Hi, we need a small AC servo motor for people who build pick-and-place units, feeders and vertical slides: 400 W, 200 V, with a built-in encoder and a holding brake so that a slide doesn't drop when power goes off. It should give 1.27 N m at 3000 rpm all day, 3.82 N m in bursts, and reach 5000 rpm. Our drive supplies 2.8 A continuous and 8.5 A peak. Plan on 20,000 a year. This is a mid-priced product, so cost matters, but a returned motor costs us more than a few saved grams.

It has to drop into the usual 60 mm mounting: pilot 50 h7 by 3 mm, four M5 screws on a 70 mm circle put in from behind, shaft 14 h6 by 30 mm with a 5 x 5 x 20 key. Keep the body within the 60 mm square, paint and labels aside, except for the lead outlets on one side, no more than 185 mm behind the mounting face, and under 2.5 kg. The shaft sees 245 N sideways, 5 mm from its end, and 74 N along it; bearings should last 15,000 hours at that. Air is up to 40 °C, with the motor on a 250 x 250 x 6 mm aluminium plate. IP55, shaft opening excepted.

The brake runs on 24 V give or take 10 %, must hold rated torque, and may let the shaft rock 1.5 degrees at most. It never stops a moving load. The encoder must resolve 0.05 degrees and talk to the drive over 5 V and one RS-485 pair. Both leads are short and end in M23 couplers, six-pin power and 17-place signal. We wind, machine and assemble ourselves, and have the usual suppliers for castings, forgings, extrusions, pressings, powder parts, mouldings, rubber, boards and standard parts.

## Design

**What the numbers ask for**

400 W at 3000 rpm (314 rad/s) is 1.27 N m. The burst is three times that at 8.5 A, so peak torque sets the magnetic size. The side load acts 34 mm ahead of the front bearing's middle. With the bearings 120.5 mm apart, the front one carries 245 x 154.5 / 120.5 = 314 N and the rear one 69 N.

**Five sections in a row**

From the flange come a front bracket (12 mm), stator frame (75), intermediate bracket (5.5), brake housing (39.5) and encoder cover (32): 164 mm. The brake sits behind the motor, so the front bearing can stay close to the load.

The M5 screws go in from behind, so all four corners of the body are recessed. An 8.5 mm screw head clears the frame's shoulders by 1 mm. Tie screws in the corners would stand in the key's way, so they run inside the shoulders, where only M3 fits. The counterbores for these and for the housing's screws are 6 mm for a 5.5 mm head. At the rear of the drafted brake housing that leaves 0.65 mm of outer wall.

**Filling the slots with copper**

The stator has 12 tooth coils and the rotor 8 poles. A one-piece core would need a lane of about 2 mm between coils for the winding needle. I split the core into 12 segments, wind each alone and then close the ring, so the lane shrinks to 0.48 mm. The wide lane would take about 0.8 mm from each coil side, which averages 2.7 mm: over a quarter of the copper.

Each coil has 52 turns of 0.63 mm wire, four coils in series to a phase. With warm magnets a phase gives 18.4 V at 1000 rpm, so 2.8 A makes 3 x 18.4 x 2.8 / 104.7 = 1.48 N m before losses. At 8.5 A the iron begins to saturate, and I estimate 3.9 N m. The 54.6 mm stack therefore has little to spare: 2 mm less would bring the peak to about 3.76.

At 5000 rpm the cold motor needs about 186 V between phases at 2.8 A, which leaves 14 V of the 200 V supply for the drive's own losses and low mains.

**Getting the heat out**

The wire carries 9 A/mm², so its heat needs a solid path. The segments are shrunk into an extruded aluminium frame with 0.09 mm of interference, of which about half is left at 100 °C. Epoxy cast under vacuum fills the slots and end turns. I estimate a little over 60 W of loss at rated load.

**Rotor and bearings**

Sixteen NdFeB arc magnets are bonded to a 20 mm step of the C45 shaft, in two rows turned 7.5 degrees apart against cogging. A glass-fibre wrap holds them, and the air gap is 0.45 mm. At 5000 rpm each 4.6 g magnet pulls outward with about 14 N.

The front bearing, a 6202 with contact seals, locates the rotor. Its seat could open to the rear, but then pilot and seat would need two clampings. Opening it through the pilot lets pilot, flange face and seat be cut in one, and the finished rotor enters from the flange. The same bore has room for an optional 15 x 35 x 5 shaft seal.

The rear 6001 floats. Three nested wave washers push it forward with about 110 N. That exceeds the 74 N thrust, so the code disc keeps its gap. Bending in the shaft at the front bearing is about 25 MPa (245 N x 34 mm on 15 mm diameter), and much the same in the circlip groove beside it. Even with a notch factor of 4 the groove sees about 100 MPa, against the 250 MPa or so that C45 bears in endless rotation.

**Holding a load without power**

A permanent-magnet brake has no play, but its release depends on a closely held voltage, and ours varies by 10 %. The brief allows 1.5 degrees, so I use springs with a magnet to release them. Six springs press with 160 N on two friction faces of 17.75 mm mean radius: 2 x 0.35 x 160 x 0.01775 = 2.0 N m. Rated torque is held down to a friction of 0.224.

The disc slides on a sintered toothed hub. Tooth clearance lets the shaft rock about 0.57 degrees, and the 0.2 mm at the armature's sleeves another 0.52. Sleeves, armature and disc are finished to 0.01 mm each, so the 0.12 mm air gap needs no adjustment.

**Reading the angle beside a magnet**

A magnetic sensor would sit 3.5 mm behind the brake's iron body, whose field comes and goes. I choose an optical disc with 2048 lines on a 14.5 mm radius. Counted four times, that is 8192 steps of 0.044 degrees. The glass runs 0.4 mm over the chip, set by a picked shim. The track is centred within 0.005 mm before its glue cures, which by itself leaves 0.005 / 14.5 rad, about 1.2 minutes of arc.

**Processes at 20,000 a year**

Both brackets, the housing and the cover are die-cast in A380, with draft outside and stock where they are turned. The frame has one constant section apart from its bores and window, so it is extruded and its long screw holes come with the profile. Core sheets and brake plates are stamped, the brake body and hub sintered, and insulators and outlets moulded in glass-filled PBT. The encoder base and disc hub are turned, because they must sit true to the shaft. Bearings, circlips, magnets, code disc, connectors and couplers are bought.

**Leads and seals**

The power outlet spans two seams, so it stands on a bed of sealant. A crimped clamp on the jacket bears on its front wall and keeps a pull off the cores. Phases and earth drop through a sleeved window in the frame; the earth lug is screwed to bare metal on the intermediate bracket. The brake coil's leads leave through the top of its housing to a keyed connector under the outlet. It lies on metal about as hot as the frame, 98 °C, so it must be ordered as a type rated to 105 °C. The encoder lead enters the cover through a squeezed grommet. Its connector on the main board is a type rated to 105 °C: the air there reaches about 97 °C, 12 K too hot for the common 85 °C types. Four O-rings seal the spigots.

**Assembly and service**

The wound ring is joined and soldered to its connection board, the frame is shrunk on, and the winding is potted. Brackets follow, then the rotor from the flange. The brake is built into its housing and slid over the hub with 24 V on the coil, so that its disc is free to centre. Rear bearing, washers, encoder and cover close the motor. With the cover off, the main board unplugs after two screws, and a key reaches the disc hub's set screws.

**Check against the brief**

- Mounting sizes: met, with pilot 50 h7 x 3, four 5.5 mm holes on 70, shaft 14 h6 x 30 and key 5 x 5 x 20. Body within 60 mm square: drawn at 60.0, so met only if the drawings allow profile and castings no plus tolerance. Length: met, 164 of 185 mm. Mass: met, 2.2 of 2.5 kg.
- Rated torque: to be tested, 1.48 N m calculated before losses. Peak: to be tested, with only about 2 % in hand; if it falls short, the stack must grow; 21 mm of length are free, but each added millimetre takes about 3 V of the 14 V left at 5000 rpm. 5000 rpm: to be tested on the drive at its lowest mains voltage.
- Continuous duty at 40 °C: to be tested. The encoder's connector has 105 - 97 = 8 K in hand. On a bare plate I estimate 111 °C in the winding and 98 °C at the frame, only 2 to 3 K under the limit of the NBR seals. If the test shows more, they must be FKM. A frame that hot burns a hand at a touch, and a body this small can't shed 60 W and stay cool, so a yellow hot-surface mark sits on each side of the frame, and the manual must call for a guard, open enough not to trap the heat, wherever the motor can be reached; that call is still to be written. The machine's builder fits that guard, because round the motor it would break the 60 mm square. 
- Bearing life: estimated at 20,000 hours of fatigue life at 3000 rpm, to be tested; the grease may last less at about 98 °C, which is still to be worked out. Thrust of 74 N: to be tested, against about 110 N of preload, or an estimated 83 N at the worst sizes.
- Brake torque: 2.0 N m calculated, to be tested with the real friction compound. Release at 21.6 V with a hot coil: to be tested; I estimate 430 N against the springs' 160. Rocking: 1.1 of 1.5 degrees at nominal sizes, met if tolerances and wear add less than 0.07 mm at the teeth.
- Couplers: met, six pins and 17 places.
- Encoder step: 0.044 of 0.05 degrees, met once the circuit counts each line four times. The RS-485 link to the drive is to be tested, and the boards' chips and circuits are not in this program and must be designed first.
- IP55: to be tested. Without the optional seal, only the bearing's lips close the shaft opening; oil or an upright shaft needs the seal.
- Cost: not costed; parts and tools must be quoted before release.

design.py (build123d, millimetres) builds the pieces and their assembly, and ends with product, the parts list, where each made piece names the folder of its shop programs. Its other words: bodies: what moves as one, the first standing still; joins: how the copies of a body hold; joints: a tree, each at 0 in the pose drawn; after: joints that move first; stops: copies that meet at the end of a range; springs: their two ends; cables: drawn only; order: each copy with the way it comes from, and how far; show: about six seconds of the product at work; stands: false if it is held, hung or bolted down; mounted: what a wall, door or bench holds; in_place: wound, tied or threaded where it sits; carries: the load of its use; yearly: how many are made in a year; spec: the ratings, loads, sizes and flows of such a product; drives: what moves each axis; tools: tool points with their payload. Part 1 of 3:

FILE: design.py
"""AC servo motor: 400 W, 200 V, 60 mm flange, with holding brake and optical encoder."""
import functools
import math

from build123d import *

# Pieces are drawn about the motor's axis: z runs from the mounting face to the rear, and y points up.

# Body
SIDE = 60
FLAT = 39  # each side between its corner recesses
WAIST_D = 59  # floor of the corner recesses
EDGE_R = 1.5
FRAME_Z, BRACKET_Z, HOUSING_Z, COVER_Z, REAR_Z = 12, 87, 92.5, 132, 164  # the seams and the rear face
FRAME_L, BRACKET_L, HOUSING_L, COVER_L = BRACKET_Z - FRAME_Z, HOUSING_Z - BRACKET_Z, COVER_Z - HOUSING_Z, REAR_Z - COVER_Z
DRAFT = 0.5  # outside of the die castings
CORE_DRAFT, CAST_R = 2, 0.6
STOCK = 0.5  # on cast faces that are turned
LEAD_IN = 0.5

# Mounting face: 60 mm servo flange, pilot 50 h7, 4 x M5 on PCD 70, shaft 14 h6 with key 5 x 5 x 20
FLANGE_T, FLANGE_R = 6, 3
EDGE_BREAK = 0.3  # round the mounting face and its holes
PILOT_D, PILOT_H = 50, 3
MOUNT_PCD, MOUNT_HOLE = 70, 5.5
OUTPUT_D, OUTPUT_L = 14, 30
KEY_W, KEY_L, KEY_SEAT = 5, 20, 3
KEY_GRIP = 0.02  # keyways P9
CENTRE_HOLE = 2.5
CENTRE_DEPTH = CENTRE_HOLE / 2 / math.tan(math.radians(30))

# Spigots, sealed by O-rings of 1 mm cord, and the screws in the shoulders
SPIGOT_D, SPIGOT_L, SPIGOT_PLAY = 54, 3.5, 0.04
SPIGOT_ID = 49.5
SEAT_L = 4.2
CORD, GLAND_FROM, GLAND_W, GLAND_DEPTH = 1, 0.9, 1.5, 0.76
SHOULDER_X, SHOULDER_Y = 15.5, 26
M3_CLEAR, M3_HEAD_BORE, M3_SINK_D, M3_SINK_HEAD = 3.4, 6, 7.2, 6.72
M25_CLEAR, M25_HEAD_BORE = 2.7, 4.8
TIE_L, TIE_SINK, TIE_THREAD = 85, 3.2, 8.5
HOUSING_SCREW_L, HOUSING_SINK = 40, 5
COVER_SCREW_L, COVER_THREAD = 35, 9
NOTCH_DEPTH, NOTCH_X, NOTCH_Y, NOTCH_R = 5, 11.5, 22.5, 3.5
SHOULDER_CORE_D, SHOULDER_CORE_L, TAP_CORE_D, TAP_CORE_L = 4.4, 13, 2.5, 7  # cored holes

# Front bearing, 6202-2RS with DIN 472 and DIN 471 circlips, all fitted from the flange.
# Its seat opens in the pilot, where it leaves room for the optional shaft seal, DIN 3760 15 x 35 x 5.
FRONT_BEARING_ID, FRONT_BEARING_OD, FRONT_BEARING_W = 15, 35, 11
BEARING_GRIP = 0.01  # seats k6
BORE_CLIP_Z, BORE_CLIP_D, BORE_CLIP_T = 2, 37, 1.5
SHAFT_CLIP_T, CLIP_PLAY = 1, 0.1  # each groove's play lies under its bearing
FRONT_CLIP_D, REAR_CLIP_D = 14.3, 11.5
BOSS_D, BOSS_END, BOSS_HOLE = 40.5, 16, 30  # the finished rotor passes the hole
POCKET_Z, RIB_T, RIBS = 2.5, 2.5, 6
FRONT_BEARING_Z = BORE_CLIP_Z + BORE_CLIP_T
SHOULDER_Z = FRONT_BEARING_Z + FRONT_BEARING_W

# Stator: 12 tooth coils in star, each wound on its own segment before the ring is closed. The 52 turns, 0.68 over the enamel, lie in layers of 14, 13, 12, 8 and 5.
# A phase has 1.5 ohms cold and 5.1 mH. With the magnets at 100 C: 18.4 V a phase at 1000 rpm, 1.45 N m at 2.8 A and 3.9 N m at 8.5 A
SLOTS, FIRST_TOOTH = 12, 15  # degrees from the top to the first tooth
STATOR_D, STATOR_BORE, SHRINK = 55, 26.8, 0.09  # half of the shrink is left with the frame at 100 C
STACK_Z, STACK_L, SHEET_T = 21, 54.6, 0.35
TOOTH_W, SHOE_Y, YOKE_Y, SLOT_MOUTH, SLOT_R = 4, 14.3, 24.6, 2, 0.5
PEG_Y, PEG_D, PEG_HOLE, PEG_L, PEG_UP = 25.4, 1.4, 1.6, 1.5, 0.8
TENON_Y, TENON_D, TENON_PLAY = 26.5, 0.8, 0.04  # tongue and groove between two segments
LINER_T, LINER_PROUD, LINER_LIP, LINER_FLAP = 0.19, 0.5, 1.7, 10
SADDLE_H, CHEEK_H = 1, 4.6
INNER_CHEEK_FROM, INNER_CHEEK_TO, OUTER_CHEEK_W, OUTER_CHEEK_Y = 13.5, 14.5, 11.6, 26.2
COIL_FROM, COIL_TO, COIL_PLAY, END_TURNS = SHOE_Y + 0.35, YOKE_Y - 0.4, 0.05, (1.5, 3.3)  # end turns at the bore and at the yoke
COIL_LANE = 2 * (LINER_T + COIL_PLAY)  # between two coils, where the liners' flaps part the phases
TURNS, WIRE_D, START_Y, FINISH_Y, LEAD_HOLE = 52, 0.63, 16.2, 22.4, 0.9
STAR_OD, STAR_ID, STAR_T = 53.5, 28.5, 1.2  # connection board
STAR_Z = STACK_Z + STACK_L + CHEEK_H
PHASE_PADS, PHASE_HOLE = [(9, 17), (1.5, 22.2), (-1, 18.4)], 1.2  # U, V, W
U_ARCH = 1.2  # lifts the U core over the coil lead that lies in its way
WINDOW_Z, WINDOW_L, WINDOW_W = 82, 4, 10  # wire window in the frame
WIRE_SLEEVE_T, WIRE_SLEEVE_GRIP, WIRE_SLEEVE_H = 0.5, 0.1, 4  # the sleeve that lines it
FRAME_VOID_D = 53.2  # as extruded

# Rotor: 8 poles in two offset rows, bonded to the shaft
POLES, SKEW = 8, 7.5
CORE_D, COLLAR_D, NECK_D = 20, 21, 17
MAGNET_T, MAGNET_EDGE, MAGNET_ARC, BOND = 2.8, 2.4, 43, 0.05
MAGNET_L = STACK_L / 2
WRAP_T = 0.15

# Intermediate bracket
WEB_Z, WEB_T, WEB_HOLE, BOWL_D = 85, 2.5, 25.5, 50  # the hole lets the brake hub pass
PAD_W, PAD_Y = 7, 21.5  # under the power outlet's screws
PASS_AT, PASS_D = (-7, 17), 6.5  # lets the earth core pass with its lug on
EARTH_X, EARTH_Z, EARTH_BOSS_D = -18, 89.7, 7.5  # the lug's seat is spot-faced and stays bare
LUG_T, LUG_L, LUG_TURN, BARREL_D, BARREL_H, LOCK_T = 0.8, 10, -22, 3.2, 1.65, 0.4

# Brake: springs of 160 N on two faces of 17.8 mean radius hold 2 N m at a friction of 0.35, and the rated 1.27 down to 0.22.
# With the coil at 120 C and 21.6 V the magnet pulls 430 N over the new gap, and 180 N over twice that.
# Sleeves, armature and disc are each finished to 0.01, so the new gap lies between 0.09 and 0.15.
BRAKE_D, BRAKE_BORE, BRAKE_L, BRAKE_Z = 50, 15, 23, 104.5
BRAKE_BOSS_D, BRAKE_BOSS_H = 33, 7.5  # centres the body in the housing's wall, and behind it the encoder base
BODY_PCD, BODY_THREAD = 41.5, 6.5
DOWEL_D, DOWEL_L, DOWEL_SEAT, DOWEL_HOLE = 2, 6, 3.5, 2.1  # clocks the body
COIL_ROOM_ID, COIL_ROOM_OD, COIL_ROOM_L, RESIN_T = 28, 38.8, 14.5, 0.3
BRAKE_PCD, GUIDE_ANGLE, GUIDE_THREAD = 44, 30, 7
SPRINGS, SPRING_D, SPRING_WIRE, SPRING_COILS, SPRING_FREE = 6, 3.6, 0.7, 16, 19.4
SPRING_PCD, SPRING_POCKET_D, SPRING_POCKET_L = 44.4, 3.8, 15
AIR_GAP, ARMATURE_T, PLATE_D, PLATE_T, PLATE_BORE = 0.12, 3.8, 48.5, 2.3, 27
DISC_D, DISC_T, RIM_ID, RIM_H = 38.5, 3.8, 32.5, 0.4  # only the raised rims rub
SLEEVE_D, SLEEVE_PLAY = 4.5, 0.2  # lets the held shaft turn 0.5 degrees
BACKLASH = 0.05  # square to each flank; lets it turn another 0.6 degrees
TEETH, TIP_D, ROOT_D, TOOTH_ARC, FLANK_ARC, TOOTH_LEAD = 18, 23.6, 21.2, 6.5, 3, 0.8  # hub serration
LEAD_SLOT_W, LEAD_NOTCH_Y = 5, 20.5
EXIT_Z, EXIT_D, EXIT_TILT = 95.9, 2.8, 35  # the coil's leads leave aslant through the top of the housing, under the power outlet
EXIT_SPOT_D, EXIT_SPOT_L = 3.6, 1.4  # a spot face square to that hole, for the drill to start on
EXIT_SLEEVE_D, EXIT_BORE, EXIT_SLEEVE_L, EXIT_PROUD = 3, 2, 6.5, 1
HUB_BORE, HUB_L, HUB_GRIP, HUB_GAP = 14, 8.5, 0.02, 0.7
HUB_KEY_W, HUB_KEY_L, HUB_KEY_SEAT = 3, 8, 1.8
ARMATURE_Z = BRAKE_Z - AIR_GAP - ARMATURE_T
DISC_Z = ARMATURE_Z - DISC_T
PLATE_Z = DISC_Z - PLATE_T
SLEEVE_L = BRAKE_Z - DISC_Z
SPRING_L = SPRING_POCKET_L + AIR_GAP
HUB_Z = ARMATURE_Z - HUB_GAP - HUB_L
HUB_KEY_Z = HUB_Z + HUB_L / 2
WALL_Z = BRAKE_Z + BRAKE_L

# Rear bearing, 6001-2Z, floating in the brake body's boss; the encoder base presses nested wave washers on it.
# Their 110 N keep the rotor forward, and so the code disc at its gap, against the rated thrust of 74 N.
REAR_BEARING_ID, REAR_BEARING_OD, REAR_BEARING_W, FLOAT, FLOAT_PLAY = 12, 28, 8, 0.8, 0.02
WAVE_WASHERS, WAVE_OD, WAVE_ID, WAVE_T, WAVE_H = 3, 27.6, 23, 0.3, 1.2  # each at its working height; it is 3.4 high when free
TAIL_D, BASE_RECESS = 13.9, 3.3
WAVE_Z = COVER_Z + BASE_RECESS - WAVE_H - (WAVE_WASHERS - 1) * WAVE_T
REAR_BEARING_Z = WAVE_Z - REAR_BEARING_W

# Encoder: 2048 lines of 44 um pitch, read in parallel light. The gap closes by 0.1 when the motor is hot.
CHIP_H, READ_GAP = 0.9, 0.4
SHIM_D, SHIM_T = 14, 0.3  # picked from 0.1 to 0.8 after measuring from the chip to the shaft's shoulder
STUB_D, STUB_END, STUB_PLAY = 8, 149, 0.01
BASE_D, BASE_T, BASE_HOLE, BASE_SINK = 49, 5, 13, 2.8
DAIS_D, DAIS_H, LOCATOR_D, LOCATOR_H = 27, 1.5, 17, 0.8  # the detector board's seat
DETECTOR_D, DETECTOR_W, DETECTOR_T, DETECTOR_SCREW_X, DETECTOR_SCREW_L = 40, 33.6, 1, 11.4, 4
TRACK_R, CODE_D, CODE_ID, CODE_T = 14.5, 33.2, 14.5, 1
CENTRING_PLAY = 0.2  # room to shift the glass on its hub until the track runs true
DISC_HUB_D, DISC_HUB_L, NOSE_PROUD, SET_SCREW_Z, SET_SCREW_L = 17.5, 8.5, 0.5, 5.4, 4
RING_D, RING_WALL, RING_H, RING_BOSS_D, RING_SCREW_X = 45, 1.8, 14, 5.4, 20
RING_PEG_ANGLES, SET_SCREW_ANGLES, KEY_SLOT_W = (20, 160), (225, 315), 2.6
LAMP_SEAT_W, LAMP_SEAT_FROM, LAMP_SEAT_TO = 8, 7.5, 11.2
LAMP_D, LAMP_RIM_D, LAMP_RIM_T, LAMP_PITCH, LAMP_HOLE = 4.7, 5.4, 0.3, 2.54, 0.7  # TO-46 can
MAIN_D, MAIN_T = 46, 1.6
HEADER_Y, HEADER_PINS, HEADER_PITCH, HEADER_HOLE = 18.2, 9, 1.27, 0.65
HEADER_W, HEADER_PIN, STRIP_H, STRIP_DEPTH = 2.1, 0.4, 4.3, 4
SOCKET_Y, SOCKET_W, SOCKET_L, SOCKET_H, SOCKET_PITCH = 8.5, 9.5, 4.1, 4.25, 1.25  # rated to 105 C, as the air here reaches 97
WAYS, CONTACT_H, CONTACT_L = 5, 2, 2
COVER_END_T, COVER_STEP, COVER_END_D = 2.5, 24.5, 45
COVER_PAD_W, COVER_PAD_Y, SIGNAL_THREAD = 4, 24, 3.8  # blind holes for the encoder outlet
DETECTOR_Z = COVER_Z + BASE_T + DAIS_H
CODE_Z = DETECTOR_Z + DETECTOR_T + CHIP_H + READ_GAP
DISC_HUB_Z = CODE_Z - NOSE_PROUD
STUB_Z = DISC_HUB_Z - SHIM_T
RING_Z = COVER_Z + BASE_T
MAIN_Z = RING_Z + RING_H

# Outlets and leads
POWER_CABLE_D, ENCODER_CABLE_D = 7, 5.5
POWER_Z = BRACKET_Z + BRACKET_L / 2  # the power outlet's screws
POWER_FRONT, POWER_STEP, POWER_BACK = 72 - POWER_Z, BRACKET_Z - POWER_Z, 99 - POWER_Z
POWER_W, POWER_H, LEDGE_H, RIDGE_W, RIDGE_H, POWER_SCREW_X = 20, 10, 6.5, 8, 8.5, 6.8
OUTLET_WALL, OUTLET_DRAFT, OUTLET_THREAD = 1.4, 1, 6.2
ROOM_R = OUTLET_WALL / 2  # the power outlet's inside corners
ARCH_W, ARCH_DRAFT = POWER_CABLE_D + 0.4, 4  # the lead's opening; the mould's halves shut along its flanks
TONGUE_BACK, TONGUE_R = HOUSING_Z - POWER_Z, 2.5  # the roof runs on between the screws
CLAMP_BORE, CLAMP_T, CLAMP_L, CLAMP_EARS = 6.6, 0.5, 3, 13  # crimped into the jacket; its ears bear on the outlet's front wall
GROMMET_W, GROMMET_L, GROMMET_BORE, SQUEEZE = 17.4, 2, 6.8, 0.3
BED_T, FOOT_L, FOOT_W = 0.5, 3, 1.2
BRAKE_SOCKET_L, BRAKE_PLUG_L = 7, 5
PAIR_Z, PAIR_W, PAIR_H, PAIR_PITCH, PAIR_WALL = 89.5, 5, 4, 1.5, 0.6  # the brake's connector
POWER_CABLE_H = (POWER_H - OUTLET_WALL) / 2
SIGNAL_Z, SIGNAL_L, SIGNAL_W, SIGNAL_H, SIGNAL_R = 139, 12, 26, 7.5, 2.5
SIGNAL_SCREW_X, SIGNAL_RECESS_D, SIGNAL_SEAT_H = 9.5, 6.4, 4.5
SIGNAL_SCREW_L, WASHER_D, WASHER_T = 8, 6, 0.5
BUSH_D, BUSH_NECK_D, BUSH_H, BUSH_SQUEEZE, ENCODER_HOLE = 9.4, 8, 6, 0.8, 6
BUSH_BORE = ENCODER_CABLE_D - 0.5  # stretched over the lead, which it seals and holds against a pull
SIGNAL_CORE_D, SIGNAL_CORE_H, SIGNAL_CORE_PITCH = 2.4, 3.8, (7, 12.6)
SIGNAL_Y = SIDE / 2 - (SIGNAL_Z - SIGNAL_L / 2 - COVER_Z) * math.tan(math.radians(DRAFT))  # on the cover's drafted top
# Sealant beads, a row a level: height, front, back, width, corner radius
POWER_BEAD = [(0, -29, 16.5, 33, 13), (1.2, -26.5, 14.5, 30, 11), (2.4, -23, 11.8, 24.5, 6), (3.6, -20, 10, 21, 2.5)]
SIGNAL_BEAD = [(0, -10.5, 8, 32, 7), (1, -9, 7.2, 29.5, 5.5), (2, -6.6, 6.4, 26.8, 3)]
BLOB_L, BLOB_D = 10, 11
FILM_T, FILM_R = 0.15, 1
RATING_Z, RATING_L, RATING_W = 46.5, 20, 31
LABEL_Z, LABEL_L, LABEL_W = 28.5, 5, 10
MARK_D = 28  # circle through the corners of the hot-surface mark

PLUG_D, CAP_L, COLLAR_L, PLUG_AF, PLUG_ENTRY = 26, 25, 12, 24, 11
SHELL_D, SHELL_ID, SHELL_L, SHELL_THREAD = 23, 20, 16, 11
INSERT_Z, INSERT_L = 34, 10
POWER_PIN_D, POWER_PIN_PCD, SIGNAL_PIN_D, SIGNAL_PIN_PCDS, PIN_L = 2, 11, 1, (14, 7), 20
EARTH_PLACE, EARTH_LEAD = 3, 1.5  # the earth contact makes first and breaks last
POWER_PLUG_AT, POWER_PLUG_TURN, POWER_PLUG_ROLL = (78, -81), 8, 27
SIGNAL_PLUG_AT, SIGNAL_PLUG_TURN, SIGNAL_PLUG_ROLL = (27, -46), -10.5, -3

UP = (Align.CENTER, Align.CENTER, Align.MIN)
DOWN = (Align.CENTER, Align.CENTER, Align.MAX)
ON_TOP = Plane((0, 0, 0), x_dir=(0, 0, 1), z_dir=(0, 1, 0))  # x to the rear, z up


def polar(radius, angle):
    return radius * math.cos(math.radians(angle)), radius * math.sin(math.radians(angle))


def circle_of(diameter, count, start=0):
    return [polar(diameter / 2, start + 360 * k / count) for k in range(count)]


def pinwheel(x, y):
    return [(x, y), (-y, x), (-x, -y), (y, -x)]


def lean(height, draft=CORE_DRAFT):
    """What a diameter loses over a height."""
    return 2 * height * math.tan(math.radians(draft))


MOUNT_HOLES = circle_of(MOUNT_PCD, 4, 45)
TIE_HOLES = pinwheel(SHOULDER_X, SHOULDER_Y)  # tie screws and cover screws
HOUSING_HOLES = pinwheel(-SHOULDER_X, SHOULDER_Y)
GUIDE_HOLES = circle_of(BRAKE_PCD, 3, GUIDE_ANGLE)  # brake sleeves
BODY_HOLES = circle_of(BODY_PCD, 3, GUIDE_ANGLE)  # screws that hold the brake in its housing
SPRING_HOLES = circle_of(SPRING_PCD, SPRINGS)
DOWEL_AT = (BODY_PCD / 2, 0)
BASE_HOLES = circle_of(BODY_PCD, 3, GUIDE_ANGLE + 60)
RING_HOLES = circle_of(2 * RING_SCREW_X, 2)
RING_PEGS = [polar((RING_D - RING_WALL) / 2, angle) for angle in RING_PEG_ANGLES]
DETECTOR_HOLES = circle_of(2 * DETECTOR_SCREW_X, 2)
HEADER_HOLES = [((k - (HEADER_PINS - 1) / 2) * HEADER_PITCH, HEADER_Y) for k in range(HEADER_PINS)]
LAMP_HOLES = [(side * LAMP_PITCH / 2, -TRACK_R) for side in (-1, 1)]
TOOTH_ANGLES = [FIRST_TOOTH + 360 * k / SLOTS for k in range(SLOTS)]
HALF_SLOT = 180 / SLOTS
LINER_PLACES = [Rot(0, 0, a) * side * Rot(0, 0, HALF_SLOT) for side in (Pos(), Pos(0, 0, STACK_L) * Rot(0, 180, 0)) for a in TOOTH_ANGLES]


# Sketches and profiles that several pieces share. A profile lists (diameter, z) or (diameter, z, corner radius).

def section(profile):
    """Half a section through the axis, to be revolved."""
    with BuildSketch(Plane.XZ) as half:
        Polygon(*[(p[0] / 2, p[1]) for p in profile], align=None)
        for d, z, radius in (p for p in profile if len(p) == 3):
            fillet(half.vertices().sort_by_distance((d / 2, z, 0))[0], radius)
    return half.sketch


def body_outline(z):
    """The square with recessed corners."""
    with BuildSketch(Plane.XY.offset(z)) as outline:
        Rectangle(SIDE, FLAT)
        Rectangle(FLAT, SIDE)
        Circle(WAIST_D / 2)
        fillet(outline.vertices(), EDGE_R)
    return outline.sketch


def spigot(bore, root, way):
    """A spigot for that bore with its O-ring groove, from root to tip."""
    d, floor = bore - SPIGOT_PLAY, bore - 2 * GLAND_DEPTH
    steps = [(d, 0), (d, GLAND_FROM), (floor, GLAND_FROM), (floor, GLAND_FROM + GLAND_W), (d, GLAND_FROM + GLAND_W), (d, SPIGOT_L - LEAD_IN), (d - 2 * LEAD_IN, SPIGOT_L)]
    return [(across, root + way * z) for across, z in steps]


def cast_root(d, z):
    """Where a cast spigot of that diameter rises from a face, from the outside in."""
    foot = d + 2 * STOCK + lean(SPIGOT_L)
    return [(foot + 3 * CAST_R, z), (foot, z, CAST_R)]


def mouth(bore, face, way, edge=LEAD_IN):
    """The lead-in of a bore that starts at that face."""
    return [(bore + 2 * edge, face), (bore, face + way * edge)]


def serration(play=0):
    """Corners of the brake hub's teeth, or of the disc's bore, whose every face stands off by the play; a tooth stands over the keyway."""
    tooth = [(ROOT_D, -TOOTH_ARC / 2 - FLANK_ARC), (TIP_D, -TOOTH_ARC / 2), (TIP_D, TOOTH_ARC / 2), (ROOT_D, TOOTH_ARC / 2 + FLANK_ARC)]
    points = [Vector(polar(d / 2, 90 + 360 * k / TEETH + angle)) for k in range(TEETH) for d, angle in tooth]
    normals = [(point - before).cross(Vector(0, 0, 1)).normalized() for before, point in zip(points[-1:] + points, points)]
    return [tuple(point + (a + b) * play / (1 + a.dot(b)))[:2] for point, a, b in zip(points, normals, normals[1:] + normals)]


def slot_corners():
    """One side of the slot at the top of a lamination, from its floor to the shoe's tip."""
    tip = (SHOE_Y * math.sin(math.radians(HALF_SLOT)) - SLOT_MOUTH / 2) / math.cos(math.radians(HALF_SLOT))
    along_tooth = [(-TOOTH_W / 2, YOKE_Y), (-TOOTH_W / 2, SHOE_Y), (-tip, SHOE_Y)]
    return [(0, YOKE_Y / math.cos(math.radians(HALF_SLOT)))] + [tuple(Vector(p).rotate(Axis.Z, -HALF_SLOT))[:2] for p in along_tooth]


def slot_outline():
    side = slot_corners() + [(SLOT_MOUTH / 2, STATOR_BORE / 2 - 1)]
    with BuildSketch() as slot:
        Polygon(*[(-x, y) for x, y in side[:0:-1]], *side, align=None)
        fillet(slot.vertices().filter_by(lambda v: abs(abs(v.X) - SLOT_MOUTH / 2) > 0.1), SLOT_R)
    return slot.sketch


def coil_outline(y, build, width):
    """A coil's outside or window at height y on its tooth, about the middle of the stack."""
    with BuildSketch(Plane.XZ.offset(-y)) as outline:
        RectangleRounded(width, STACK_L + 2 * (SADDLE_H + build), 0.8 + 0.8 * build)
    return outline.sketch


def bead_level(height, front, back, width, radius):
    with BuildSketch(Plane.XY.offset(height)) as level:
        with Locations(((front + back) / 2, 0)):
            RectangleRounded(back - front, width, radius)
    return level.sketch


# Housing

BOSS_BORE = [*mouth(FRONT_BEARING_OD, -PILOT_H, 1), (FRONT_BEARING_OD, SHOULDER_Z), (BOSS_HOLE, SHOULDER_Z), (BOSS_HOLE, BOSS_END)]
PILOT = [(PILOT_D - 2 * LEAD_IN, -PILOT_H), (PILOT_D, LEAD_IN - PILOT_H), (PILOT_D, 0)]
BEYOND = 1.5 * SIDE  # a diameter that clears the corners


@functools.cache
def front_bracket_casting():
    rim, depth = FRAME_Z + SPIGOT_L + STOCK, FRAME_Z + SPIGOT_L + STOCK - POCKET_Z
    with BuildPart() as casting:
        extrude(body_outline(-STOCK), FRAME_Z + 2 * STOCK, taper=DRAFT)
        with BuildSketch(Plane.XY.offset(-STOCK)):
            RectangleRounded(SIDE, SIDE, FLANGE_R)
        extrude(amount=FLANGE_T + STOCK, taper=DRAFT)
        revolve(section([(0, -PILOT_H - STOCK), (PILOT_D + 2 * STOCK, -PILOT_H - STOCK), *cast_root(PILOT_D, -STOCK)[::-1],
                         *cast_root(SPIGOT_D, FRAME_Z + STOCK), (SPIGOT_D + 2 * STOCK, rim), (BOSS_D, rim),
                         (BOSS_D - lean(STOCK), BOSS_END + STOCK), (0, BOSS_END + STOCK)]))
        revolve(section([(SPIGOT_ID, rim), (SPIGOT_ID - lean(depth), POCKET_Z, 1), (BOSS_D + lean(depth), POCKET_Z, 1), (BOSS_D, rim)]), mode=Mode.SUBTRACT)
        with BuildSketch(Plane.XY.offset(POCKET_Z)):
            with PolarLocations((BOSS_D + SPIGOT_ID) / 4, RIBS):
                Rectangle((SPIGOT_ID - BOSS_D) / 2 + 1.5, RIB_T + 0.5)
        extrude(amount=FRAME_Z - POCKET_Z, taper=CORE_DRAFT)
        core, face, floor = FRONT_BEARING_OD - STOCK, -PILOT_H - STOCK, SHOULDER_Z - STOCK
        revolve(section([(0, face), (core, face), (core - lean(floor - face), floor, CAST_R), (BOSS_HOLE - STOCK, floor), (BOSS_HOLE - 2 * STOCK, BOSS_END + STOCK), (0, BOSS_END + STOCK)]), mode=Mode.SUBTRACT)
        with Locations(*[(x, y, FRAME_Z + STOCK) for x, y in HOUSING_HOLES]):
            Cone((SHOULDER_CORE_D - lean(TIE_THREAD)) / 2, SHOULDER_CORE_D / 2, TIE_THREAD, align=DOWN, mode=Mode.SUBTRACT)
        with Locations(*[(x, y, FRAME_Z + STOCK) for x, y in TIE_HOLES]):
            Cone((TAP_CORE_D - lean(TAP_CORE_L)) / 2, TAP_CORE_D / 2, TAP_CORE_L, align=DOWN, mode=Mode.SUBTRACT)
    return casting.part


def make_front_bracket():
    with BuildPart() as bracket:
        add(front_bracket_casting())
        revolve(section([(0, -PILOT_H), *PILOT, (BEYOND, 0), (BEYOND, -2 * PILOT_H), (0, -2 * PILOT_H)]), mode=Mode.SUBTRACT)
        revolve(section([(BEYOND, FRAME_Z), *spigot(SPIGOT_D, FRAME_Z, 1), (BOSS_D + 2, FRAME_Z + SPIGOT_L), (BOSS_D, BOSS_END), *BOSS_BORE[::-1],
                         (0, -PILOT_H), (0, BOSS_END + 1), (BEYOND, BOSS_END + 1)]), mode=Mode.SUBTRACT)
        with Locations((0, 0, BORE_CLIP_Z)):
            Cylinder(BORE_CLIP_D / 2, BORE_CLIP_T + CLIP_PLAY, align=UP, mode=Mode.SUBTRACT)
        with Locations(*MOUNT_HOLES):
            Hole(MOUNT_HOLE / 2)
        mounting_face = bracket.faces().filter_by_position(Axis.Z, -EDGE_BREAK, EDGE_BREAK)
        chamfer(mounting_face.edges().filter_by(lambda edge: edge.center().length > PILOT_D / 2 + 1), EDGE_BREAK)
        with Locations(*[(x, y, FRAME_Z) for x, y in TIE_HOLES]):
            Cylinder(3 / 2, TIE_THREAD, align=DOWN, mode=Mode.SUBTRACT)
    return bracket.part


FRAME_BORE = [*mouth(STATOR_D, FRAME_L, -1), (STATOR_D, STACK_Z - FRAME_Z), (SPIGOT_D, STACK_Z - FRAME_Z), *mouth(SPIGOT_D, 0, 1)[::-1]]


def make_frame():
    with BuildPart() as frame:
        extrude(body_outline(0), FRAME_L)
        revolve(section([(0, FRAME_L), *FRAME_BORE, (0, 0)]), mode=Mode.SUBTRACT)
        with Locations(*TIE_HOLES, *HOUSING_HOLES):
            Hole(M3_CLEAR / 2)
        with BuildSketch(ON_TOP):
            with Locations((WINDOW_Z - FRAME_Z, 0)):
                SlotOverall(WINDOW_W, WINDOW_L, rotation=90)
        extrude(amount=SIDE / 2, mode=Mode.SUBTRACT)
    return frame.part


WEB, EARTH_SEAT = WEB_Z - BRACKET_Z, EARTH_Z - BRACKET_Z


@functools.cache
def intermediate_bracket_casting():
    front, rear, floor = -SPIGOT_L - STOCK, BRACKET_L + SPIGOT_L + STOCK, WEB + WEB_T
    with BuildPart() as casting:
        extrude(body_outline(-STOCK), BRACKET_L + 2 * STOCK, taper=DRAFT)
        revolve(section([(0, front), (STATOR_D + 2 * STOCK, front), *cast_root(STATOR_D, -STOCK)[::-1],
                         *cast_root(SPIGOT_D, BRACKET_L + STOCK), (SPIGOT_D + 2 * STOCK, rear), (0, rear)]))
        revolve(section([(0, front), (SPIGOT_ID + 1, front), (SPIGOT_ID + 1 - lean(WEB - front, 3), WEB, 1), (0, WEB)]), mode=Mode.SUBTRACT)
        revolve(section([(0, rear), (BOWL_D, rear), (BOWL_D - lean(rear - floor, 3), floor, 1), (0, floor)]), mode=Mode.SUBTRACT)
        with BuildSketch(Plane.XY.offset(floor)):
            with Locations((POWER_SCREW_X, PAD_Y + PAD_W / 2), (-POWER_SCREW_X, PAD_Y + PAD_W / 2)):
                RectangleRounded(PAD_W, PAD_W, 1)
        extrude(amount=BRACKET_L - floor, taper=3)
        with Locations((EARTH_X, 0, floor)):
            Cone((EARTH_BOSS_D + lean(EARTH_SEAT + STOCK - floor, 3)) / 2, EARTH_BOSS_D / 2, EARTH_SEAT + STOCK - floor, align=UP)
        for place, d in (((0, 0), WEB_HOLE), (PASS_AT, PASS_D)):
            with Locations((*place, WEB)):
                Cone(d / 2, (d + lean(WEB_T, 3)) / 2, WEB_T, align=UP, mode=Mode.SUBTRACT)
    return casting.part


def make_intermediate_bracket():
    with BuildPart() as bracket:
        add(intermediate_bracket_casting())
        for bore, root, way in ((STATOR_D, 0, -1), (SPIGOT_D, BRACKET_L, 1)):
            tip = root + way * SPIGOT_L
            revolve(section([(BEYOND, root), *spigot(bore, root, way), (0, tip), (0, tip + way), (BEYOND, tip + way)]), mode=Mode.SUBTRACT)
        with Locations(*[(x, y, BRACKET_L) for x, y in TIE_HOLES]):
            CounterBoreHole(M3_CLEAR / 2, M3_HEAD_BORE / 2, TIE_SINK)
        with Locations(*HOUSING_HOLES, (EARTH_X, 0)):
            Hole(3 / 2)
        with Locations((EARTH_X, 0, EARTH_SEAT)):
            Cylinder(EARTH_BOSS_D / 2 + STOCK, 2 * STOCK, align=UP, mode=Mode.SUBTRACT)
        with Locations(ON_TOP.offset(SIDE / 2)):
            with Locations((BRACKET_L / 2, POWER_SCREW_X), (BRACKET_L / 2, -POWER_SCREW_X)):
                Cylinder(2.5 / 2, OUTLET_THREAD, align=DOWN, mode=Mode.SUBTRACT)
    return bracket.part


CAVITY_D, CAVITY_DRAFT = SPIGOT_D - 2 * STOCK, 1.5
SEAT = [*mouth(SPIGOT_D, 0, 1), (SPIGOT_D, SEAT_L)]
WALL = WALL_Z - HOUSING_Z
BRAKE_SEAT = [(BRAKE_D + 1, WALL - 1), (BRAKE_D + 1, WALL), *mouth(BRAKE_BOSS_D, WALL, 1), (BRAKE_BOSS_D, HOUSING_L)]
EXIT = Pos(0, SIDE / 2, EXIT_Z - HOUSING_Z) * Rot(-90 - EXIT_TILT, 0, 0)  # z points outward
BASE_SEAT = [*mouth(SPIGOT_ID, HOUSING_L + SPIGOT_L, -1), (SPIGOT_ID, HOUSING_L)]


@functools.cache
def brake_housing_casting():
    face, rim = HOUSING_L + STOCK, HOUSING_L + SPIGOT_L + STOCK
    with BuildPart() as casting:
        extrude(body_outline(-STOCK), HOUSING_L + 2 * STOCK, taper=DRAFT)
        revolve(section([(0, HOUSING_L), (0, face), (SPIGOT_ID - 2 * STOCK - lean(SPIGOT_L, 3), face, CAST_R), (SPIGOT_ID - 2 * STOCK, rim), (SPIGOT_D + 2 * STOCK, rim), *cast_root(SPIGOT_D, face)[::-1]]))
        revolve(section([(0, -STOCK), (CAVITY_D, -STOCK), (CAVITY_D - lean(WALL, CAVITY_DRAFT), WALL - STOCK, 1), (BRAKE_BOSS_D - STOCK, WALL - STOCK),
                         (BRAKE_BOSS_D - 2 * STOCK, face), (0, face)]), mode=Mode.SUBTRACT)
        with Locations(*[(x, y, -STOCK) for x, y in TIE_HOLES]):
            Cone(SHOULDER_CORE_D / 2, (SHOULDER_CORE_D - lean(SHOULDER_CORE_L, CAVITY_DRAFT)) / 2, SHOULDER_CORE_L, align=UP, mode=Mode.SUBTRACT)
    return casting.part


def make_brake_housing():
    with BuildPart() as housing:
        add(brake_housing_casting())
        revolve(section([(0, -1), (BEYOND, -1), (BEYOND, 0), *SEAT, (BRAKE_D + 1, SEAT_L), *BRAKE_SEAT, (0, HOUSING_L)]), mode=Mode.SUBTRACT)
        revolve(section([(BEYOND, HOUSING_L), *spigot(SPIGOT_D, HOUSING_L, 1), *BASE_SEAT, (0, HOUSING_L), (0, HOUSING_L + SEAT_L), (BEYOND, HOUSING_L + SEAT_L)]), mode=Mode.SUBTRACT)
        with Locations(*[(x, y, HOUSING_L) for x, y in HOUSING_HOLES]):
            CounterBoreHole(M3_CLEAR / 2, M3_HEAD_BORE / 2, HOUSING_SINK)
        with Locations(*[(x, y, HOUSING_L) for x, y in TIE_HOLES]):
            Cylinder(3 / 2, COVER_THREAD, align=DOWN, mode=Mode.SUBTRACT)
        with Locations(*[(x, y, HOUSING_L) for x, y in BODY_HOLES]):
            CounterSinkHole(M3_CLEAR / 2, M3_SINK_D / 2, HOUSING_L - WALL + 1, 90)
        with Locations(*[(x, y, HOUSING_L) for x, y in BASE_HOLES]):
            Cylinder(2.5 / 2, HOUSING_L - WALL + 1, align=DOWN, mode=Mode.SUBTRACT)
        with Locations(DOWEL_AT):
            Hole(DOWEL_HOLE / 2)
        with Locations(EXIT):
            Cylinder(EXIT_SPOT_D / 2, 2 * EXIT_SPOT_L, mode=Mode.SUBTRACT)
            Cylinder(EXIT_D / 2, 2 * EXIT_SLEEVE_L, mode=Mode.SUBTRACT)
    return housing.part


@functools.cache
def encoder_cover_casting():
    with BuildPart() as casting:
        extrude(body_outline(-STOCK), COVER_L + STOCK, taper=DRAFT)
        revolve(section([(0, -STOCK), (CAVITY_D, -STOCK), (CAVITY_D - lean(COVER_STEP, CAVITY_DRAFT), COVER_STEP, 1.5), (COVER_END_D, COVER_L - COVER_END_T, 1.5), (0, COVER_L - COVER_END_T)]), mode=Mode.SUBTRACT)
        with BuildSketch(Plane.XY.offset(SEAT_L + STOCK)):
            with GridLocations(2 * SIGNAL_SCREW_X, 0, 2, 1):
                with Locations((0, COVER_PAD_Y + COVER_PAD_W / 2)):
                    Rectangle(COVER_PAD_W, COVER_PAD_W)
        extrude(amount=COVER_L - COVER_END_T - SEAT_L - STOCK, taper=-CAVITY_DRAFT)
        with BuildSketch(Plane.XY.offset(COVER_L - NOTCH_DEPTH)):
            with PolarLocations(0, 4):
                with Locations((NOTCH_X, NOTCH_Y)):
                    RectangleRounded(SIDE / 4, SIDE / 4, NOTCH_R, align=Align.MIN)
        extrude(amount=NOTCH_DEPTH, taper=-CORE_DRAFT, mode=Mode.SUBTRACT)
        with Locations(*[(x, y, -STOCK) for x, y in HOUSING_HOLES]):
            Cone(SHOULDER_CORE_D / 2, (SHOULDER_CORE_D - lean(SHOULDER_CORE_L, CAVITY_DRAFT)) / 2, SHOULDER_CORE_L, align=UP, mode=Mode.SUBTRACT)
    return casting.part


def make_encoder_cover():
    with BuildPart() as cover:
        add(encoder_cover_casting())
        revolve(section([(0, -1), (BEYOND, -1), (BEYOND, 0), *SEAT, (0, SEAT_L)]), mode=Mode.SUBTRACT)
        with Locations(*TIE_HOLES):
            Hole(M3_CLEAR / 2)
        with BuildSketch(ON_TOP):
            with Locations((SIGNAL_Z - COVER_Z, 0)):
                Circle(ENCODER_HOLE / 2)
        extrude(amount=SIDE / 2, mode=Mode.SUBTRACT)
        with Locations(ON_TOP.offset(SIDE / 2)):
            with Locations(*[(SIGNAL_Z - COVER_Z, side * SIGNAL_SCREW_X) for side in (1, -1)]):
                Cylinder(3 / 2, SIGNAL_THREAD, align=DOWN, mode=Mode.SUBTRACT)
    return cover.part


# Stator

def make_lamination():
    """A segment of the core, as a bonded stack of sheets: the tooth that points along y, with its share of the yoke."""
    flanks = (90 - HALF_SLOT, 90 + HALF_SLOT)
    with BuildPart() as lamination:
        with BuildSketch():
            Circle((STATOR_D + SHRINK) / 2)
            Circle(STATOR_BORE / 2, mode=Mode.SUBTRACT)
            with PolarLocations(0, SLOTS, HALF_SLOT):
                add(slot_outline(), mode=Mode.SUBTRACT)
            Polygon((0, 0), *[polar(STATOR_D, angle) for angle in flanks], align=None, mode=Mode.INTERSECT)
            with Locations(polar(TENON_Y, flanks[0])):
                Circle(TENON_D / 2)
            with Locations(polar(TENON_Y, flanks[1])):
                Circle((TENON_D + TENON_PLAY) / 2, mode=Mode.SUBTRACT)
            with Locations((0, PEG_Y)):
                Circle(PEG_HOLE / 2, mode=Mode.SUBTRACT)
        extrude(amount=STACK_L)
    return lamination.part


def liner_corners():
    """Round one side of a coil: the flap that is folded over it after winding, the yoke, the tooth and the lip on the shoe."""
    *walls, tip = slot_corners()
    lip = Vector(walls[-1]) + (Vector(tip) - Vector(walls[-1])).normalized() * LINER_LIP
    return [(0, walls[0][1] - LINER_FLAP), *walls, (lip.X, lip.Y)]


@functools.cache
def make_slot_liner():
    with BuildPart() as liner:
        with BuildSketch(Plane.XY.offset(-LINER_PROUD)):
            with BuildLine():
                FilletPolyline(*liner_corners(), radius=SLOT_R)
                offset(amount=LINER_T, side=Side.LEFT)
            make_face()
        extrude(amount=STACK_L + 2 * LINER_PROUD, dir=(0, 0, 1))
    return liner.part


@functools.cache
def make_coil_insulator():
    """Sits on one end of the tooth that points along y."""
    with BuildPart() as insulator:
        with BuildSketch(Plane.XZ.offset(-YOKE_Y - 0.5)) as saddle:
            Rectangle(TOOTH_W, SADDLE_H, align=(Align.CENTER, Align.MIN))
            fillet(saddle.vertices().group_by(Axis.Y)[-1], 0.6)
        extrude(amount=YOKE_Y - INNER_CHEEK_TO + 1)
        with BuildSketch():
            with Locations((0, (INNER_CHEEK_FROM + INNER_CHEEK_TO) / 2)):
                Rectangle(TOOTH_W, INNER_CHEEK_TO - INNER_CHEEK_FROM)
            with Locations((0, (YOKE_Y + OUTER_CHEEK_Y) / 2)):
                Rectangle(OUTER_CHEEK_W, OUTER_CHEEK_Y - YOKE_Y)
        extrude(amount=CHEEK_H, taper=DRAFT)
        with Locations((0, PEG_Y, -PEG_L)):
            Cylinder(PEG_D / 2, PEG_L + CHEEK_H + PEG_UP, align=UP)
    return insulator.part


@functools.cache
def coil_bulk():
    with BuildPart() as bulk:
        ends, lane = zip((COIL_FROM, COIL_TO), END_TURNS), COIL_LANE / math.cos(math.radians(HALF_SLOT))
        loft([coil_outline(y, build, 2 * y * math.tan(math.radians(HALF_SLOT)) - lane) for y, build in ends], ruled=True)
    return bulk.part


def make_coil():
    """Both leads, and the wound turns as one ring"""
    with BuildPart() as coil:
        add(coil_bulk())
        extrude(coil_outline(YOKE_Y, 0, TOOTH_W + 2 * (LINER_T + COIL_PLAY)), YOKE_Y, mode=Mode.SUBTRACT)
        with Locations(*[(0, y, STACK_L / 2 + SADDLE_H + 1) for y in (START_Y, FINISH_Y)]):
            Cylinder(WIRE_D / 2, CHEEK_H + STAR_T - SADDLE_H - 0.5, align=UP)
    return coil.part


def make_stator_potting():
    """Epoxy, cast under vacuum round a mandrel: it covers the end turns and fills every slot, so no wire has a way through air to steel or to the next phase."""
    with BuildPart() as potting:
        for z in (-CHEEK_H, STACK_L):
            with BuildSketch(Plane.XY.offset(z)):
                Circle(SPIGOT_D / 2 if z < 0 else STATOR_D / 2)
                Circle(STATOR_BORE / 2, mode=Mode.SUBTRACT)
            extrude(amount=CHEEK_H)
        with BuildSketch():
            with PolarLocations(0, SLOTS):
                add(slot_outline())
            Circle(STATOR_BORE / 2, mode=Mode.SUBTRACT)
        extrude(amount=STACK_L)
        with Locations(*[Rot(0, 0, a) * Pos(0, 0, STACK_L / 2) for a in TOOTH_ANGLES]):
            add(coil_bulk(), mode=Mode.SUBTRACT)
        with Locations(*[Rot(0, 0, a) * end for a in TOOTH_ANGLES for end in (Rot(0, 180, 0), Pos(0, 0, STACK_L))]):
            add(make_coil_insulator(), mode=Mode.SUBTRACT)
        with Locations(*LINER_PLACES):
            add(make_slot_liner(), mode=Mode.SUBTRACT)
        with Locations(*[(*polar(y, 90 + a), STACK_L) for a in TOOTH_ANGLES for y in (START_Y, FINISH_Y)]):
            Cylinder(WIRE_D / 2, CHEEK_H, align=UP, mode=Mode.SUBTRACT)
    return potting.part


def make_connection_board():
    with BuildPart() as board:
        with BuildSketch():
            Circle(STAR_OD / 2)
            Circle(STAR_ID / 2, mode=Mode.SUBTRACT)
            for radius, hole in ((START_Y, LEAD_HOLE), (FINISH_Y, LEAD_HOLE), (PEG_Y, PEG_HOLE)):
                with PolarLocations(radius, SLOTS, FIRST_TOOTH):
                    Circle(hole / 2, mode=Mode.SUBTRACT)
            with Locations(*PHASE_PADS):
                Circle(PHASE_HOLE / 2, mode=Mode.SUBTRACT)
        extrude(amount=STAR_T)
    return board.part


# Rotor

def shaft_step(d, z, way, edge=0.3):
    """The chamfered start of a diameter at z; it runs on that way."""
    return [(d - 2 * edge, z), (d, z + way * edge)][::way]


# Seats from the output end to the encoder: diameter, from, to
SHAFT_SEATS = [(OUTPUT_D, -OUTPUT_L, -PILOT_H), (FRONT_BEARING_ID + BEARING_GRIP, -PILOT_H, SHOULDER_Z), (COLLAR_D, SHOULDER_Z, STACK_Z),
               (CORE_D, STACK_Z, STACK_Z + STACK_L), (NECK_D, STACK_Z + STACK_L, HUB_Z), (HUB_BORE + HUB_GRIP, HUB_Z, HUB_Z + HUB_L + 0.5),
               (TAIL_D, HUB_Z + HUB_L + 0.5, REAR_BEARING_Z), (REAR_BEARING_ID + BEARING_GRIP, REAR_BEARING_Z, STUB_Z), (STUB_D - STUB_PLAY, STUB_Z, STUB_END)]
LANDS = (COLLAR_D, NECK_D, TAIL_D)  # these carry nothing, and their ends stop the parts
SHAFT_GROOVES = [(FRONT_CLIP_D, FRONT_BEARING_Z - SHAFT_CLIP_T), (REAR_CLIP_D, WAVE_Z - CLIP_PLAY)]


def shaft_profile(seats=SHAFT_SEATS):
    """Each seat has a lead-in on the side from which its part comes."""
    points, sizes = [], [0, *[d for d, _, _ in seats], 0]
    for before, (d, start, end), after in zip(sizes, seats, sizes[2:]):
        edges = [min(LEAD_IN if other == 0 else 0.1 if d in LANDS else 0.3, (d - other) / 2) for other in (before, after)]
        points += shaft_step(d, start, 1, edges[0]) if before < d else [(d, start)]
        points += shaft_step(d, end, -1, edges[1]) if after < d else [(d, end)]
    return [p for p, q in zip(points, points[1:] + [(0, 0)]) if math.dist(p, q) > 1e-6]


def make_shaft():
    with BuildPart() as shaft:
        revolve(section([(0, -OUTPUT_L + CENTRE_DEPTH), (CENTRE_HOLE, -OUTPUT_L), *shaft_profile(), (CENTRE_HOLE, STUB_END), (0, STUB_END - CENTRE_DEPTH)]))
        for d, z in SHAFT_GROOVES:
            revolve(section([(d, z), (COLLAR_D, z), (COLLAR_D, z + SHAFT_CLIP_T + CLIP_PLAY), (d, z + SHAFT_CLIP_T + CLIP_PLAY)]), mode=Mode.SUBTRACT)
        with BuildSketch(ON_TOP.offset(OUTPUT_D / 2 - KEY_SEAT)):
            with Locations((-OUTPUT_L, 0)):
                SlotOverall(2 * KEY_L, KEY_W - KEY_GRIP)
        extrude(amount=KEY_W, mode=Mode.SUBTRACT)
        with BuildSketch(ON_TOP.offset(HUB_BORE / 2 - HUB_KEY_SEAT)):
            with Locations((HUB_KEY_Z, 0)):
                SlotOverall(HUB_KEY_L, HUB_KEY_W - KEY_GRIP)
        extrude(amount=HUB_KEY_W, mode=Mode.SUBTRACT)
    return shaft.part


def make_magnet():
    inner = CORE_D / 2 + BOND
    with BuildPart() as magnet:
        with BuildSketch():
            with BuildLine():
                low, high = 90 - MAGNET_ARC / 2, 90 + MAGNET_ARC / 2
                ThreePointArc(polar(inner, low), (0, inner), polar(inner, high))
                Line(polar(inner, high), polar(inner + MAGNET_EDGE, high))
                ThreePointArc(polar(inner + MAGNET_EDGE, high), (0, CORE_D / 2 + MAGNET_T), polar(inner + MAGNET_EDGE, low))
                Line(polar(inner + MAGNET_EDGE, low), polar(inner, low))
            make_face()
        extrude(amount=MAGNET_L)
    return magnet.part


def tube(outside, inside, length):
    with BuildPart() as part:
        Cylinder(outside / 2, length, align=UP)
        Hole(inside / 2)
    return part.part


def make_magnet_wrap():
    return tube(CORE_D + 2 * (MAGNET_T + WRAP_T), CORE_D + 2 * MAGNET_T, STACK_L)


# Brake

BODY_OUTSIDE = [*shaft_step(BRAKE_D, 0, 1), *shaft_step(BRAKE_D, BRAKE_L, -1), (BRAKE_BOSS_D - SPIGOT_PLAY, BRAKE_L),
                *shaft_step(BRAKE_BOSS_D - SPIGOT_PLAY, BRAKE_L + BRAKE_BOSS_H, -1)]
REAR_SEAT_D, REAR_SEAT_FLOOR = REAR_BEARING_OD + FLOAT_PLAY, REAR_BEARING_Z - FLOAT - BRAKE_Z

BODY_INSIDE = [*mouth(REAR_SEAT_D, BRAKE_L + BRAKE_BOSS_H, -1), (REAR_SEAT_D, REAR_SEAT_FLOOR), (BRAKE_BORE, REAR_SEAT_FLOOR), (BRAKE_BORE, 0)]


def coil_room():
    """The groove between the poles, with the slot for the coil's wires."""
    with BuildSketch() as room:
        Circle(COIL_ROOM_OD / 2)
        Rectangle(LEAD_SLOT_W, BRAKE_D, align=(Align.CENTER, Align.MIN))
        Circle(COIL_ROOM_ID / 2, mode=Mode.SUBTRACT)
    return room.sketch


def make_brake_body():
    with BuildPart() as body:
        revolve(section(BODY_OUTSIDE + BODY_INSIDE))
        extrude(coil_room(), COIL_ROOM_L, mode=Mode.SUBTRACT)
        with Locations(*SPRING_HOLES):
            Cylinder(SPRING_POCKET_D / 2, SPRING_POCKET_L, align=UP, mode=Mode.SUBTRACT)
        with Locations(*GUIDE_HOLES):
            Cylinder(2.5 / 2, GUIDE_THREAD, align=UP, mode=Mode.SUBTRACT)
        with Locations(*[(x, y, BRAKE_L) for x, y in BODY_HOLES]):
            Cylinder(3 / 2, BODY_THREAD, align=DOWN, mode=Mode.SUBTRACT)
        with Locations((*DOWEL_AT, BRAKE_L)):
            Cylinder(DOWEL_D / 2, DOWEL_SEAT, align=DOWN, mode=Mode.SUBTRACT)
    return body.part


def make_brake_coil():
    """1400 turns of 0.2 wire in 23 layers, 80 ohms, as one ring"""
    return tube(COIL_ROOM_OD - 2 * RESIN_T, COIL_ROOM_ID + 2 * RESIN_T, COIL_ROOM_L - 2 * RESIN_T)


def make_brake_potting():
    """Fills the room beside and over the coil, which lies on the floor of its groove."""
    with BuildPart() as potting:
        add(tube(COIL_ROOM_OD, COIL_ROOM_ID, COIL_ROOM_L - RESIN_T))
        with Locations((0, 0, RESIN_T)):
            add(make_brake_coil(), mode=Mode.SUBTRACT)
        with Locations((0, COIL_ROOM_OD / 2, COIL_ROOM_L / 2)):
            Box(LEAD_SLOT_W, 2, COIL_ROOM_L / 2, align=UP, mode=Mode.SUBTRACT)
    return potting.part


# Notches in the brake's plates: angle, width, radius of the floor
LEAD_NOTCH = (90, LEAD_SLOT_W, LEAD_NOTCH_Y)
GUIDE_NOTCHES, SCREW_NOTCHES = ([(GUIDE_ANGLE + 120 * k, width, (BRAKE_PCD - width) / 2) for k in range(3)] for width in (SLEEVE_D + SLEEVE_PLAY, M25_CLEAR))


def brake_plate_outline(outside, bore, notches):
    with BuildSketch() as outline:
        Circle(outside / 2)
        Circle(bore / 2, mode=Mode.SUBTRACT)
        for angle, width, floor in notches:
            with PolarLocations(floor + width, 1, angle):
                SlotOverall(2 * width, width, mode=Mode.SUBTRACT)
    return outline.sketch


def make_armature():
    with BuildPart() as armature:
        extrude(brake_plate_outline(BRAKE_D, BRAKE_BORE, [LEAD_NOTCH, *GUIDE_NOTCHES]), ARMATURE_T)
    return armature.part


def make_fixed_plate():
    with BuildPart() as plate:
        extrude(brake_plate_outline(PLATE_D, PLATE_BORE, SCREW_NOTCHES), PLATE_T)
    return plate.part


def disc_profile(bore, stock=0):
    """The web, and the rim that stands proud of it on both faces."""
    front = [(bore, RIM_H), (RIM_ID - RIM_H, RIM_H), (RIM_ID + stock, -stock), (DISC_D, -stock)]
    return front + [(d, DISC_T - z) for d, z in front[::-1]]


def make_brake_disc():
    """One piece of friction material, so that no glue line or core plate adds to the air gap's chain of sizes."""
    with BuildPart() as disc:
        revolve(section(disc_profile(0)))
        with BuildSketch():
            Polygon(*serration(BACKLASH), align=None)
        extrude(amount=DISC_T, mode=Mode.SUBTRACT)
    return disc.part


def hub_keyway():
    """DIN 6885, for a key 3 x 3."""
    with BuildSketch() as keyway:
        RectangleRounded(HUB_KEY_W + 0.06, HUB_BORE / 2 + 1.4, 0.2, align=(Align.CENTER, Align.MIN))
    return keyway.sketch


def make_brake_hub():
    with BuildPart() as hub:
        with BuildSketch():
            Polygon(*serration(), align=None)
            add(hub_keyway(), mode=Mode.SUBTRACT)
        extrude(amount=HUB_L)
        land = TIP_D - 0.3  # the teeth's lead-in ends in a flat, for the punch
        revolve(section([(land - 2 * TOOTH_LEAD, HUB_L), (land, HUB_L - TOOTH_LEAD), (TIP_D + 1, HUB_L - TOOTH_LEAD), (TIP_D + 1, HUB_L)]), mode=Mode.SUBTRACT)
        revolve(section([(0, 0), *mouth(HUB_BORE, 0, 1), (HUB_BORE, HUB_L), (0, HUB_L)]), mode=Mode.SUBTRACT)
    return hub.part


def make_brake_sleeve():
    return tube(SLEEVE_D, M25_CLEAR, SLEEVE_L)


def make_brake_spring():
    return tube(SPRING_D, SPRING_D - 2 * SPRING_WIRE, SPRING_L)


# Encoder

BASE_TOP = BASE_T + DAIS_H + LOCATOR_H
BASE_INSIDE = [*mouth(BRAKE_BOSS_D, 0, 1, 0.3), (BRAKE_BOSS_D, BASE_RECESS), (BASE_HOLE, BASE_RECESS)]
BASE_OUTSIDE = [*shaft_step(BASE_D, 0, 1, LEAD_IN), *shaft_step(BASE_D, BASE_T, -1), (DAIS_D, BASE_T), (DAIS_D, BASE_T + DAIS_H),
                (LOCATOR_D - 0.2, BASE_T + DAIS_H), *shaft_step(LOCATOR_D - 0.2, BASE_TOP, -1)]


def make_encoder_base():
    with BuildPart() as base:
        revolve(section([*BASE_INSIDE[::-1], *BASE_OUTSIDE, (BASE_HOLE, BASE_TOP)]))
        with Locations(*[(x, y, BASE_T) for x, y in BASE_HOLES]):
            CounterBoreHole(M25_CLEAR / 2, M25_HEAD_BORE / 2, BASE_SINK)
        for places, d in ((RING_HOLES, 2.5), (DETECTOR_HOLES, 2), (RING_PEGS, PEG_HOLE)):
            with Locations(*places):
                Hole(d / 2)
    return base.part


def make_detector_board():
    with BuildPart() as board:
        with BuildSketch():
            Circle(DETECTOR_D / 2)
            Rectangle(DETECTOR_W, DETECTOR_D + 1, mode=Mode.INTERSECT)
            for places, d in (([(0, 0)], LOCATOR_D), (DETECTOR_HOLES, 2.2), (HEADER_HOLES, HEADER_HOLE)):
                with Locations(*places):
                    Circle(d / 2, mode=Mode.SUBTRACT)
        extrude(amount=DETECTOR_T)
    return board.part


# The nose reaches through the glass to the shim; the glass is bonded to the shoulder behind it.
DISC_HUB_OUTSIDE = [*shaft_step(CODE_ID - CENTRING_PLAY, 0, 1), (CODE_ID - CENTRING_PLAY, NOSE_PROUD + CODE_T), (DISC_HUB_D, NOSE_PROUD + CODE_T), *shaft_step(DISC_HUB_D, DISC_HUB_L, -1)]


def make_disc_hub():
    with BuildPart() as hub:
        revolve(section([*mouth(STUB_D, 0, 1)[::-1], *DISC_HUB_OUTSIDE, (STUB_D, DISC_HUB_L)]))
        with Locations(*[Rot(0, 0, a) * Pos(0, 0, SET_SCREW_Z) * Rot(0, 90, 0) for a in SET_SCREW_ANGLES]):
            Cylinder(3 / 2, DISC_HUB_D / 2, align=UP, mode=Mode.SUBTRACT)
    return hub.part


def make_code_disc():
    return tube(CODE_D, CODE_ID, CODE_T)


def make_dust_ring():
    """Closes the room round the disc, holds the emitter over the track and carries the main board."""
    inner, below, above = RING_D - 2 * RING_WALL, lean(LAMP_SEAT_FROM, DRAFT), lean(RING_H - LAMP_SEAT_FROM, DRAFT)
    with BuildPart() as ring:
        revolve(section([(inner + below, 0), (RING_D - below, 0), (RING_D, LAMP_SEAT_FROM), (RING_D - above, RING_H), (inner + above, RING_H), (inner, LAMP_SEAT_FROM)]))
        with Locations(*[(x, y, LAMP_SEAT_FROM) for x, y in RING_HOLES]):
            Cone((RING_BOSS_D - below) / 2, RING_BOSS_D / 2, LAMP_SEAT_FROM, align=DOWN)
            Cone(RING_BOSS_D / 2, (RING_BOSS_D - above) / 2, RING_H - LAMP_SEAT_FROM, align=UP)
            Cone((M25_CLEAR + below) / 2, M25_CLEAR / 2, LAMP_SEAT_FROM, align=DOWN, mode=Mode.SUBTRACT)
            Cone(M25_CLEAR / 2, (M25_CLEAR + above) / 2, RING_H - LAMP_SEAT_FROM, align=UP, mode=Mode.SUBTRACT)
        with BuildSketch(Plane.XY.offset(LAMP_SEAT_FROM)):
            with Locations((0, -TRACK_R)):
                Circle(LAMP_SEAT_W / 2)
                Rectangle(LAMP_SEAT_W, RING_D / 2 - TRACK_R - 1, align=(Align.CENTER, Align.MAX))
        extrude(amount=LAMP_SEAT_TO - LAMP_SEAT_FROM, taper=OUTLET_DRAFT)
        with Locations((0, -TRACK_R, LAMP_SEAT_FROM)):
            Cone((LAMP_D + 0.1) / 2, (LAMP_D + 0.2) / 2, LAMP_SEAT_TO - LAMP_SEAT_FROM, align=UP, mode=Mode.SUBTRACT)
        with BuildSketch(Plane.XY.offset(LAMP_SEAT_FROM)):  # a key reaches the set screws while the encoder runs
            with Locations(*[Rot(0, 0, a) * Pos(RING_D / 2, 0) for a in SET_SCREW_ANGLES]):
                Rectangle(4 * RING_WALL, KEY_SLOT_W)
        extrude(amount=RING_H, taper=-CORE_DRAFT, mode=Mode.SUBTRACT)
        with Locations(*RING_PEGS):
            Cylinder(PEG_D / 2, PEG_L, align=DOWN)
    return ring.part


def make_main_board():
    with BuildPart() as board:
        with BuildSketch():
            Circle(MAIN_D / 2)
            for places, d in ((RING_HOLES, M25_CLEAR), (HEADER_HOLES, HEADER_HOLE), (LAMP_HOLES, LAMP_HOLE)):
                with Locations(*places):
                    Circle(d / 2, mode=Mode.SUBTRACT)
        extrude(amount=MAIN_T)
    return board.part


def make_emitter():
    """A can with a collimating lens: the rim stands on z = 0, the leads point down."""
    with BuildPart() as lamp:
        revolve(section([(0, 0), (LAMP_RIM_D, 0), (LAMP_RIM_D, LAMP_RIM_T), (LAMP_D, LAMP_RIM_T), (LAMP_D, 4.5), (4, 4.5), (2.4, 5.7, 1.5), (0, 5.7)]))
        with GridLocations(LAMP_PITCH, 0, 2, 1):
            Cylinder(0.45 / 2, 4.7, align=DOWN)
    return lamp.part


def make_board_stacker():
    reach = MAIN_Z - STRIP_H - DETECTOR_Z - DETECTOR_T
    with BuildPart() as header:
        with Locations((0, 0, 0), (0, 0, reach - 1.3)):
            Box(HEADER_PINS * HEADER_PITCH, HEADER_W, 1, align=UP)
        with Locations(*[(x, 0, -DETECTOR_T - 0.5) for x, _ in HEADER_HOLES]):
            Box(HEADER_PIN, HEADER_PIN, DETECTOR_T + 0.5 + reach + STRIP_DEPTH - 0.4, align=UP)
    return header.part


def make_board_socket():
    """Hangs under the main board; its contacts close on the stacker's pins."""
    with BuildPart() as strip:
        Box(HEADER_PINS * HEADER_PITCH, HEADER_W, STRIP_H, align=DOWN)
        with GridLocations(HEADER_PITCH, 0, HEADER_PINS, 1):
            Box(HEADER_PIN, HEADER_PIN, 2.3, align=UP)
            with Locations((0, 0, -STRIP_H)):
                Box(0.6, HEADER_PIN, STRIP_DEPTH, align=UP, mode=Mode.SUBTRACT)
    return strip.part
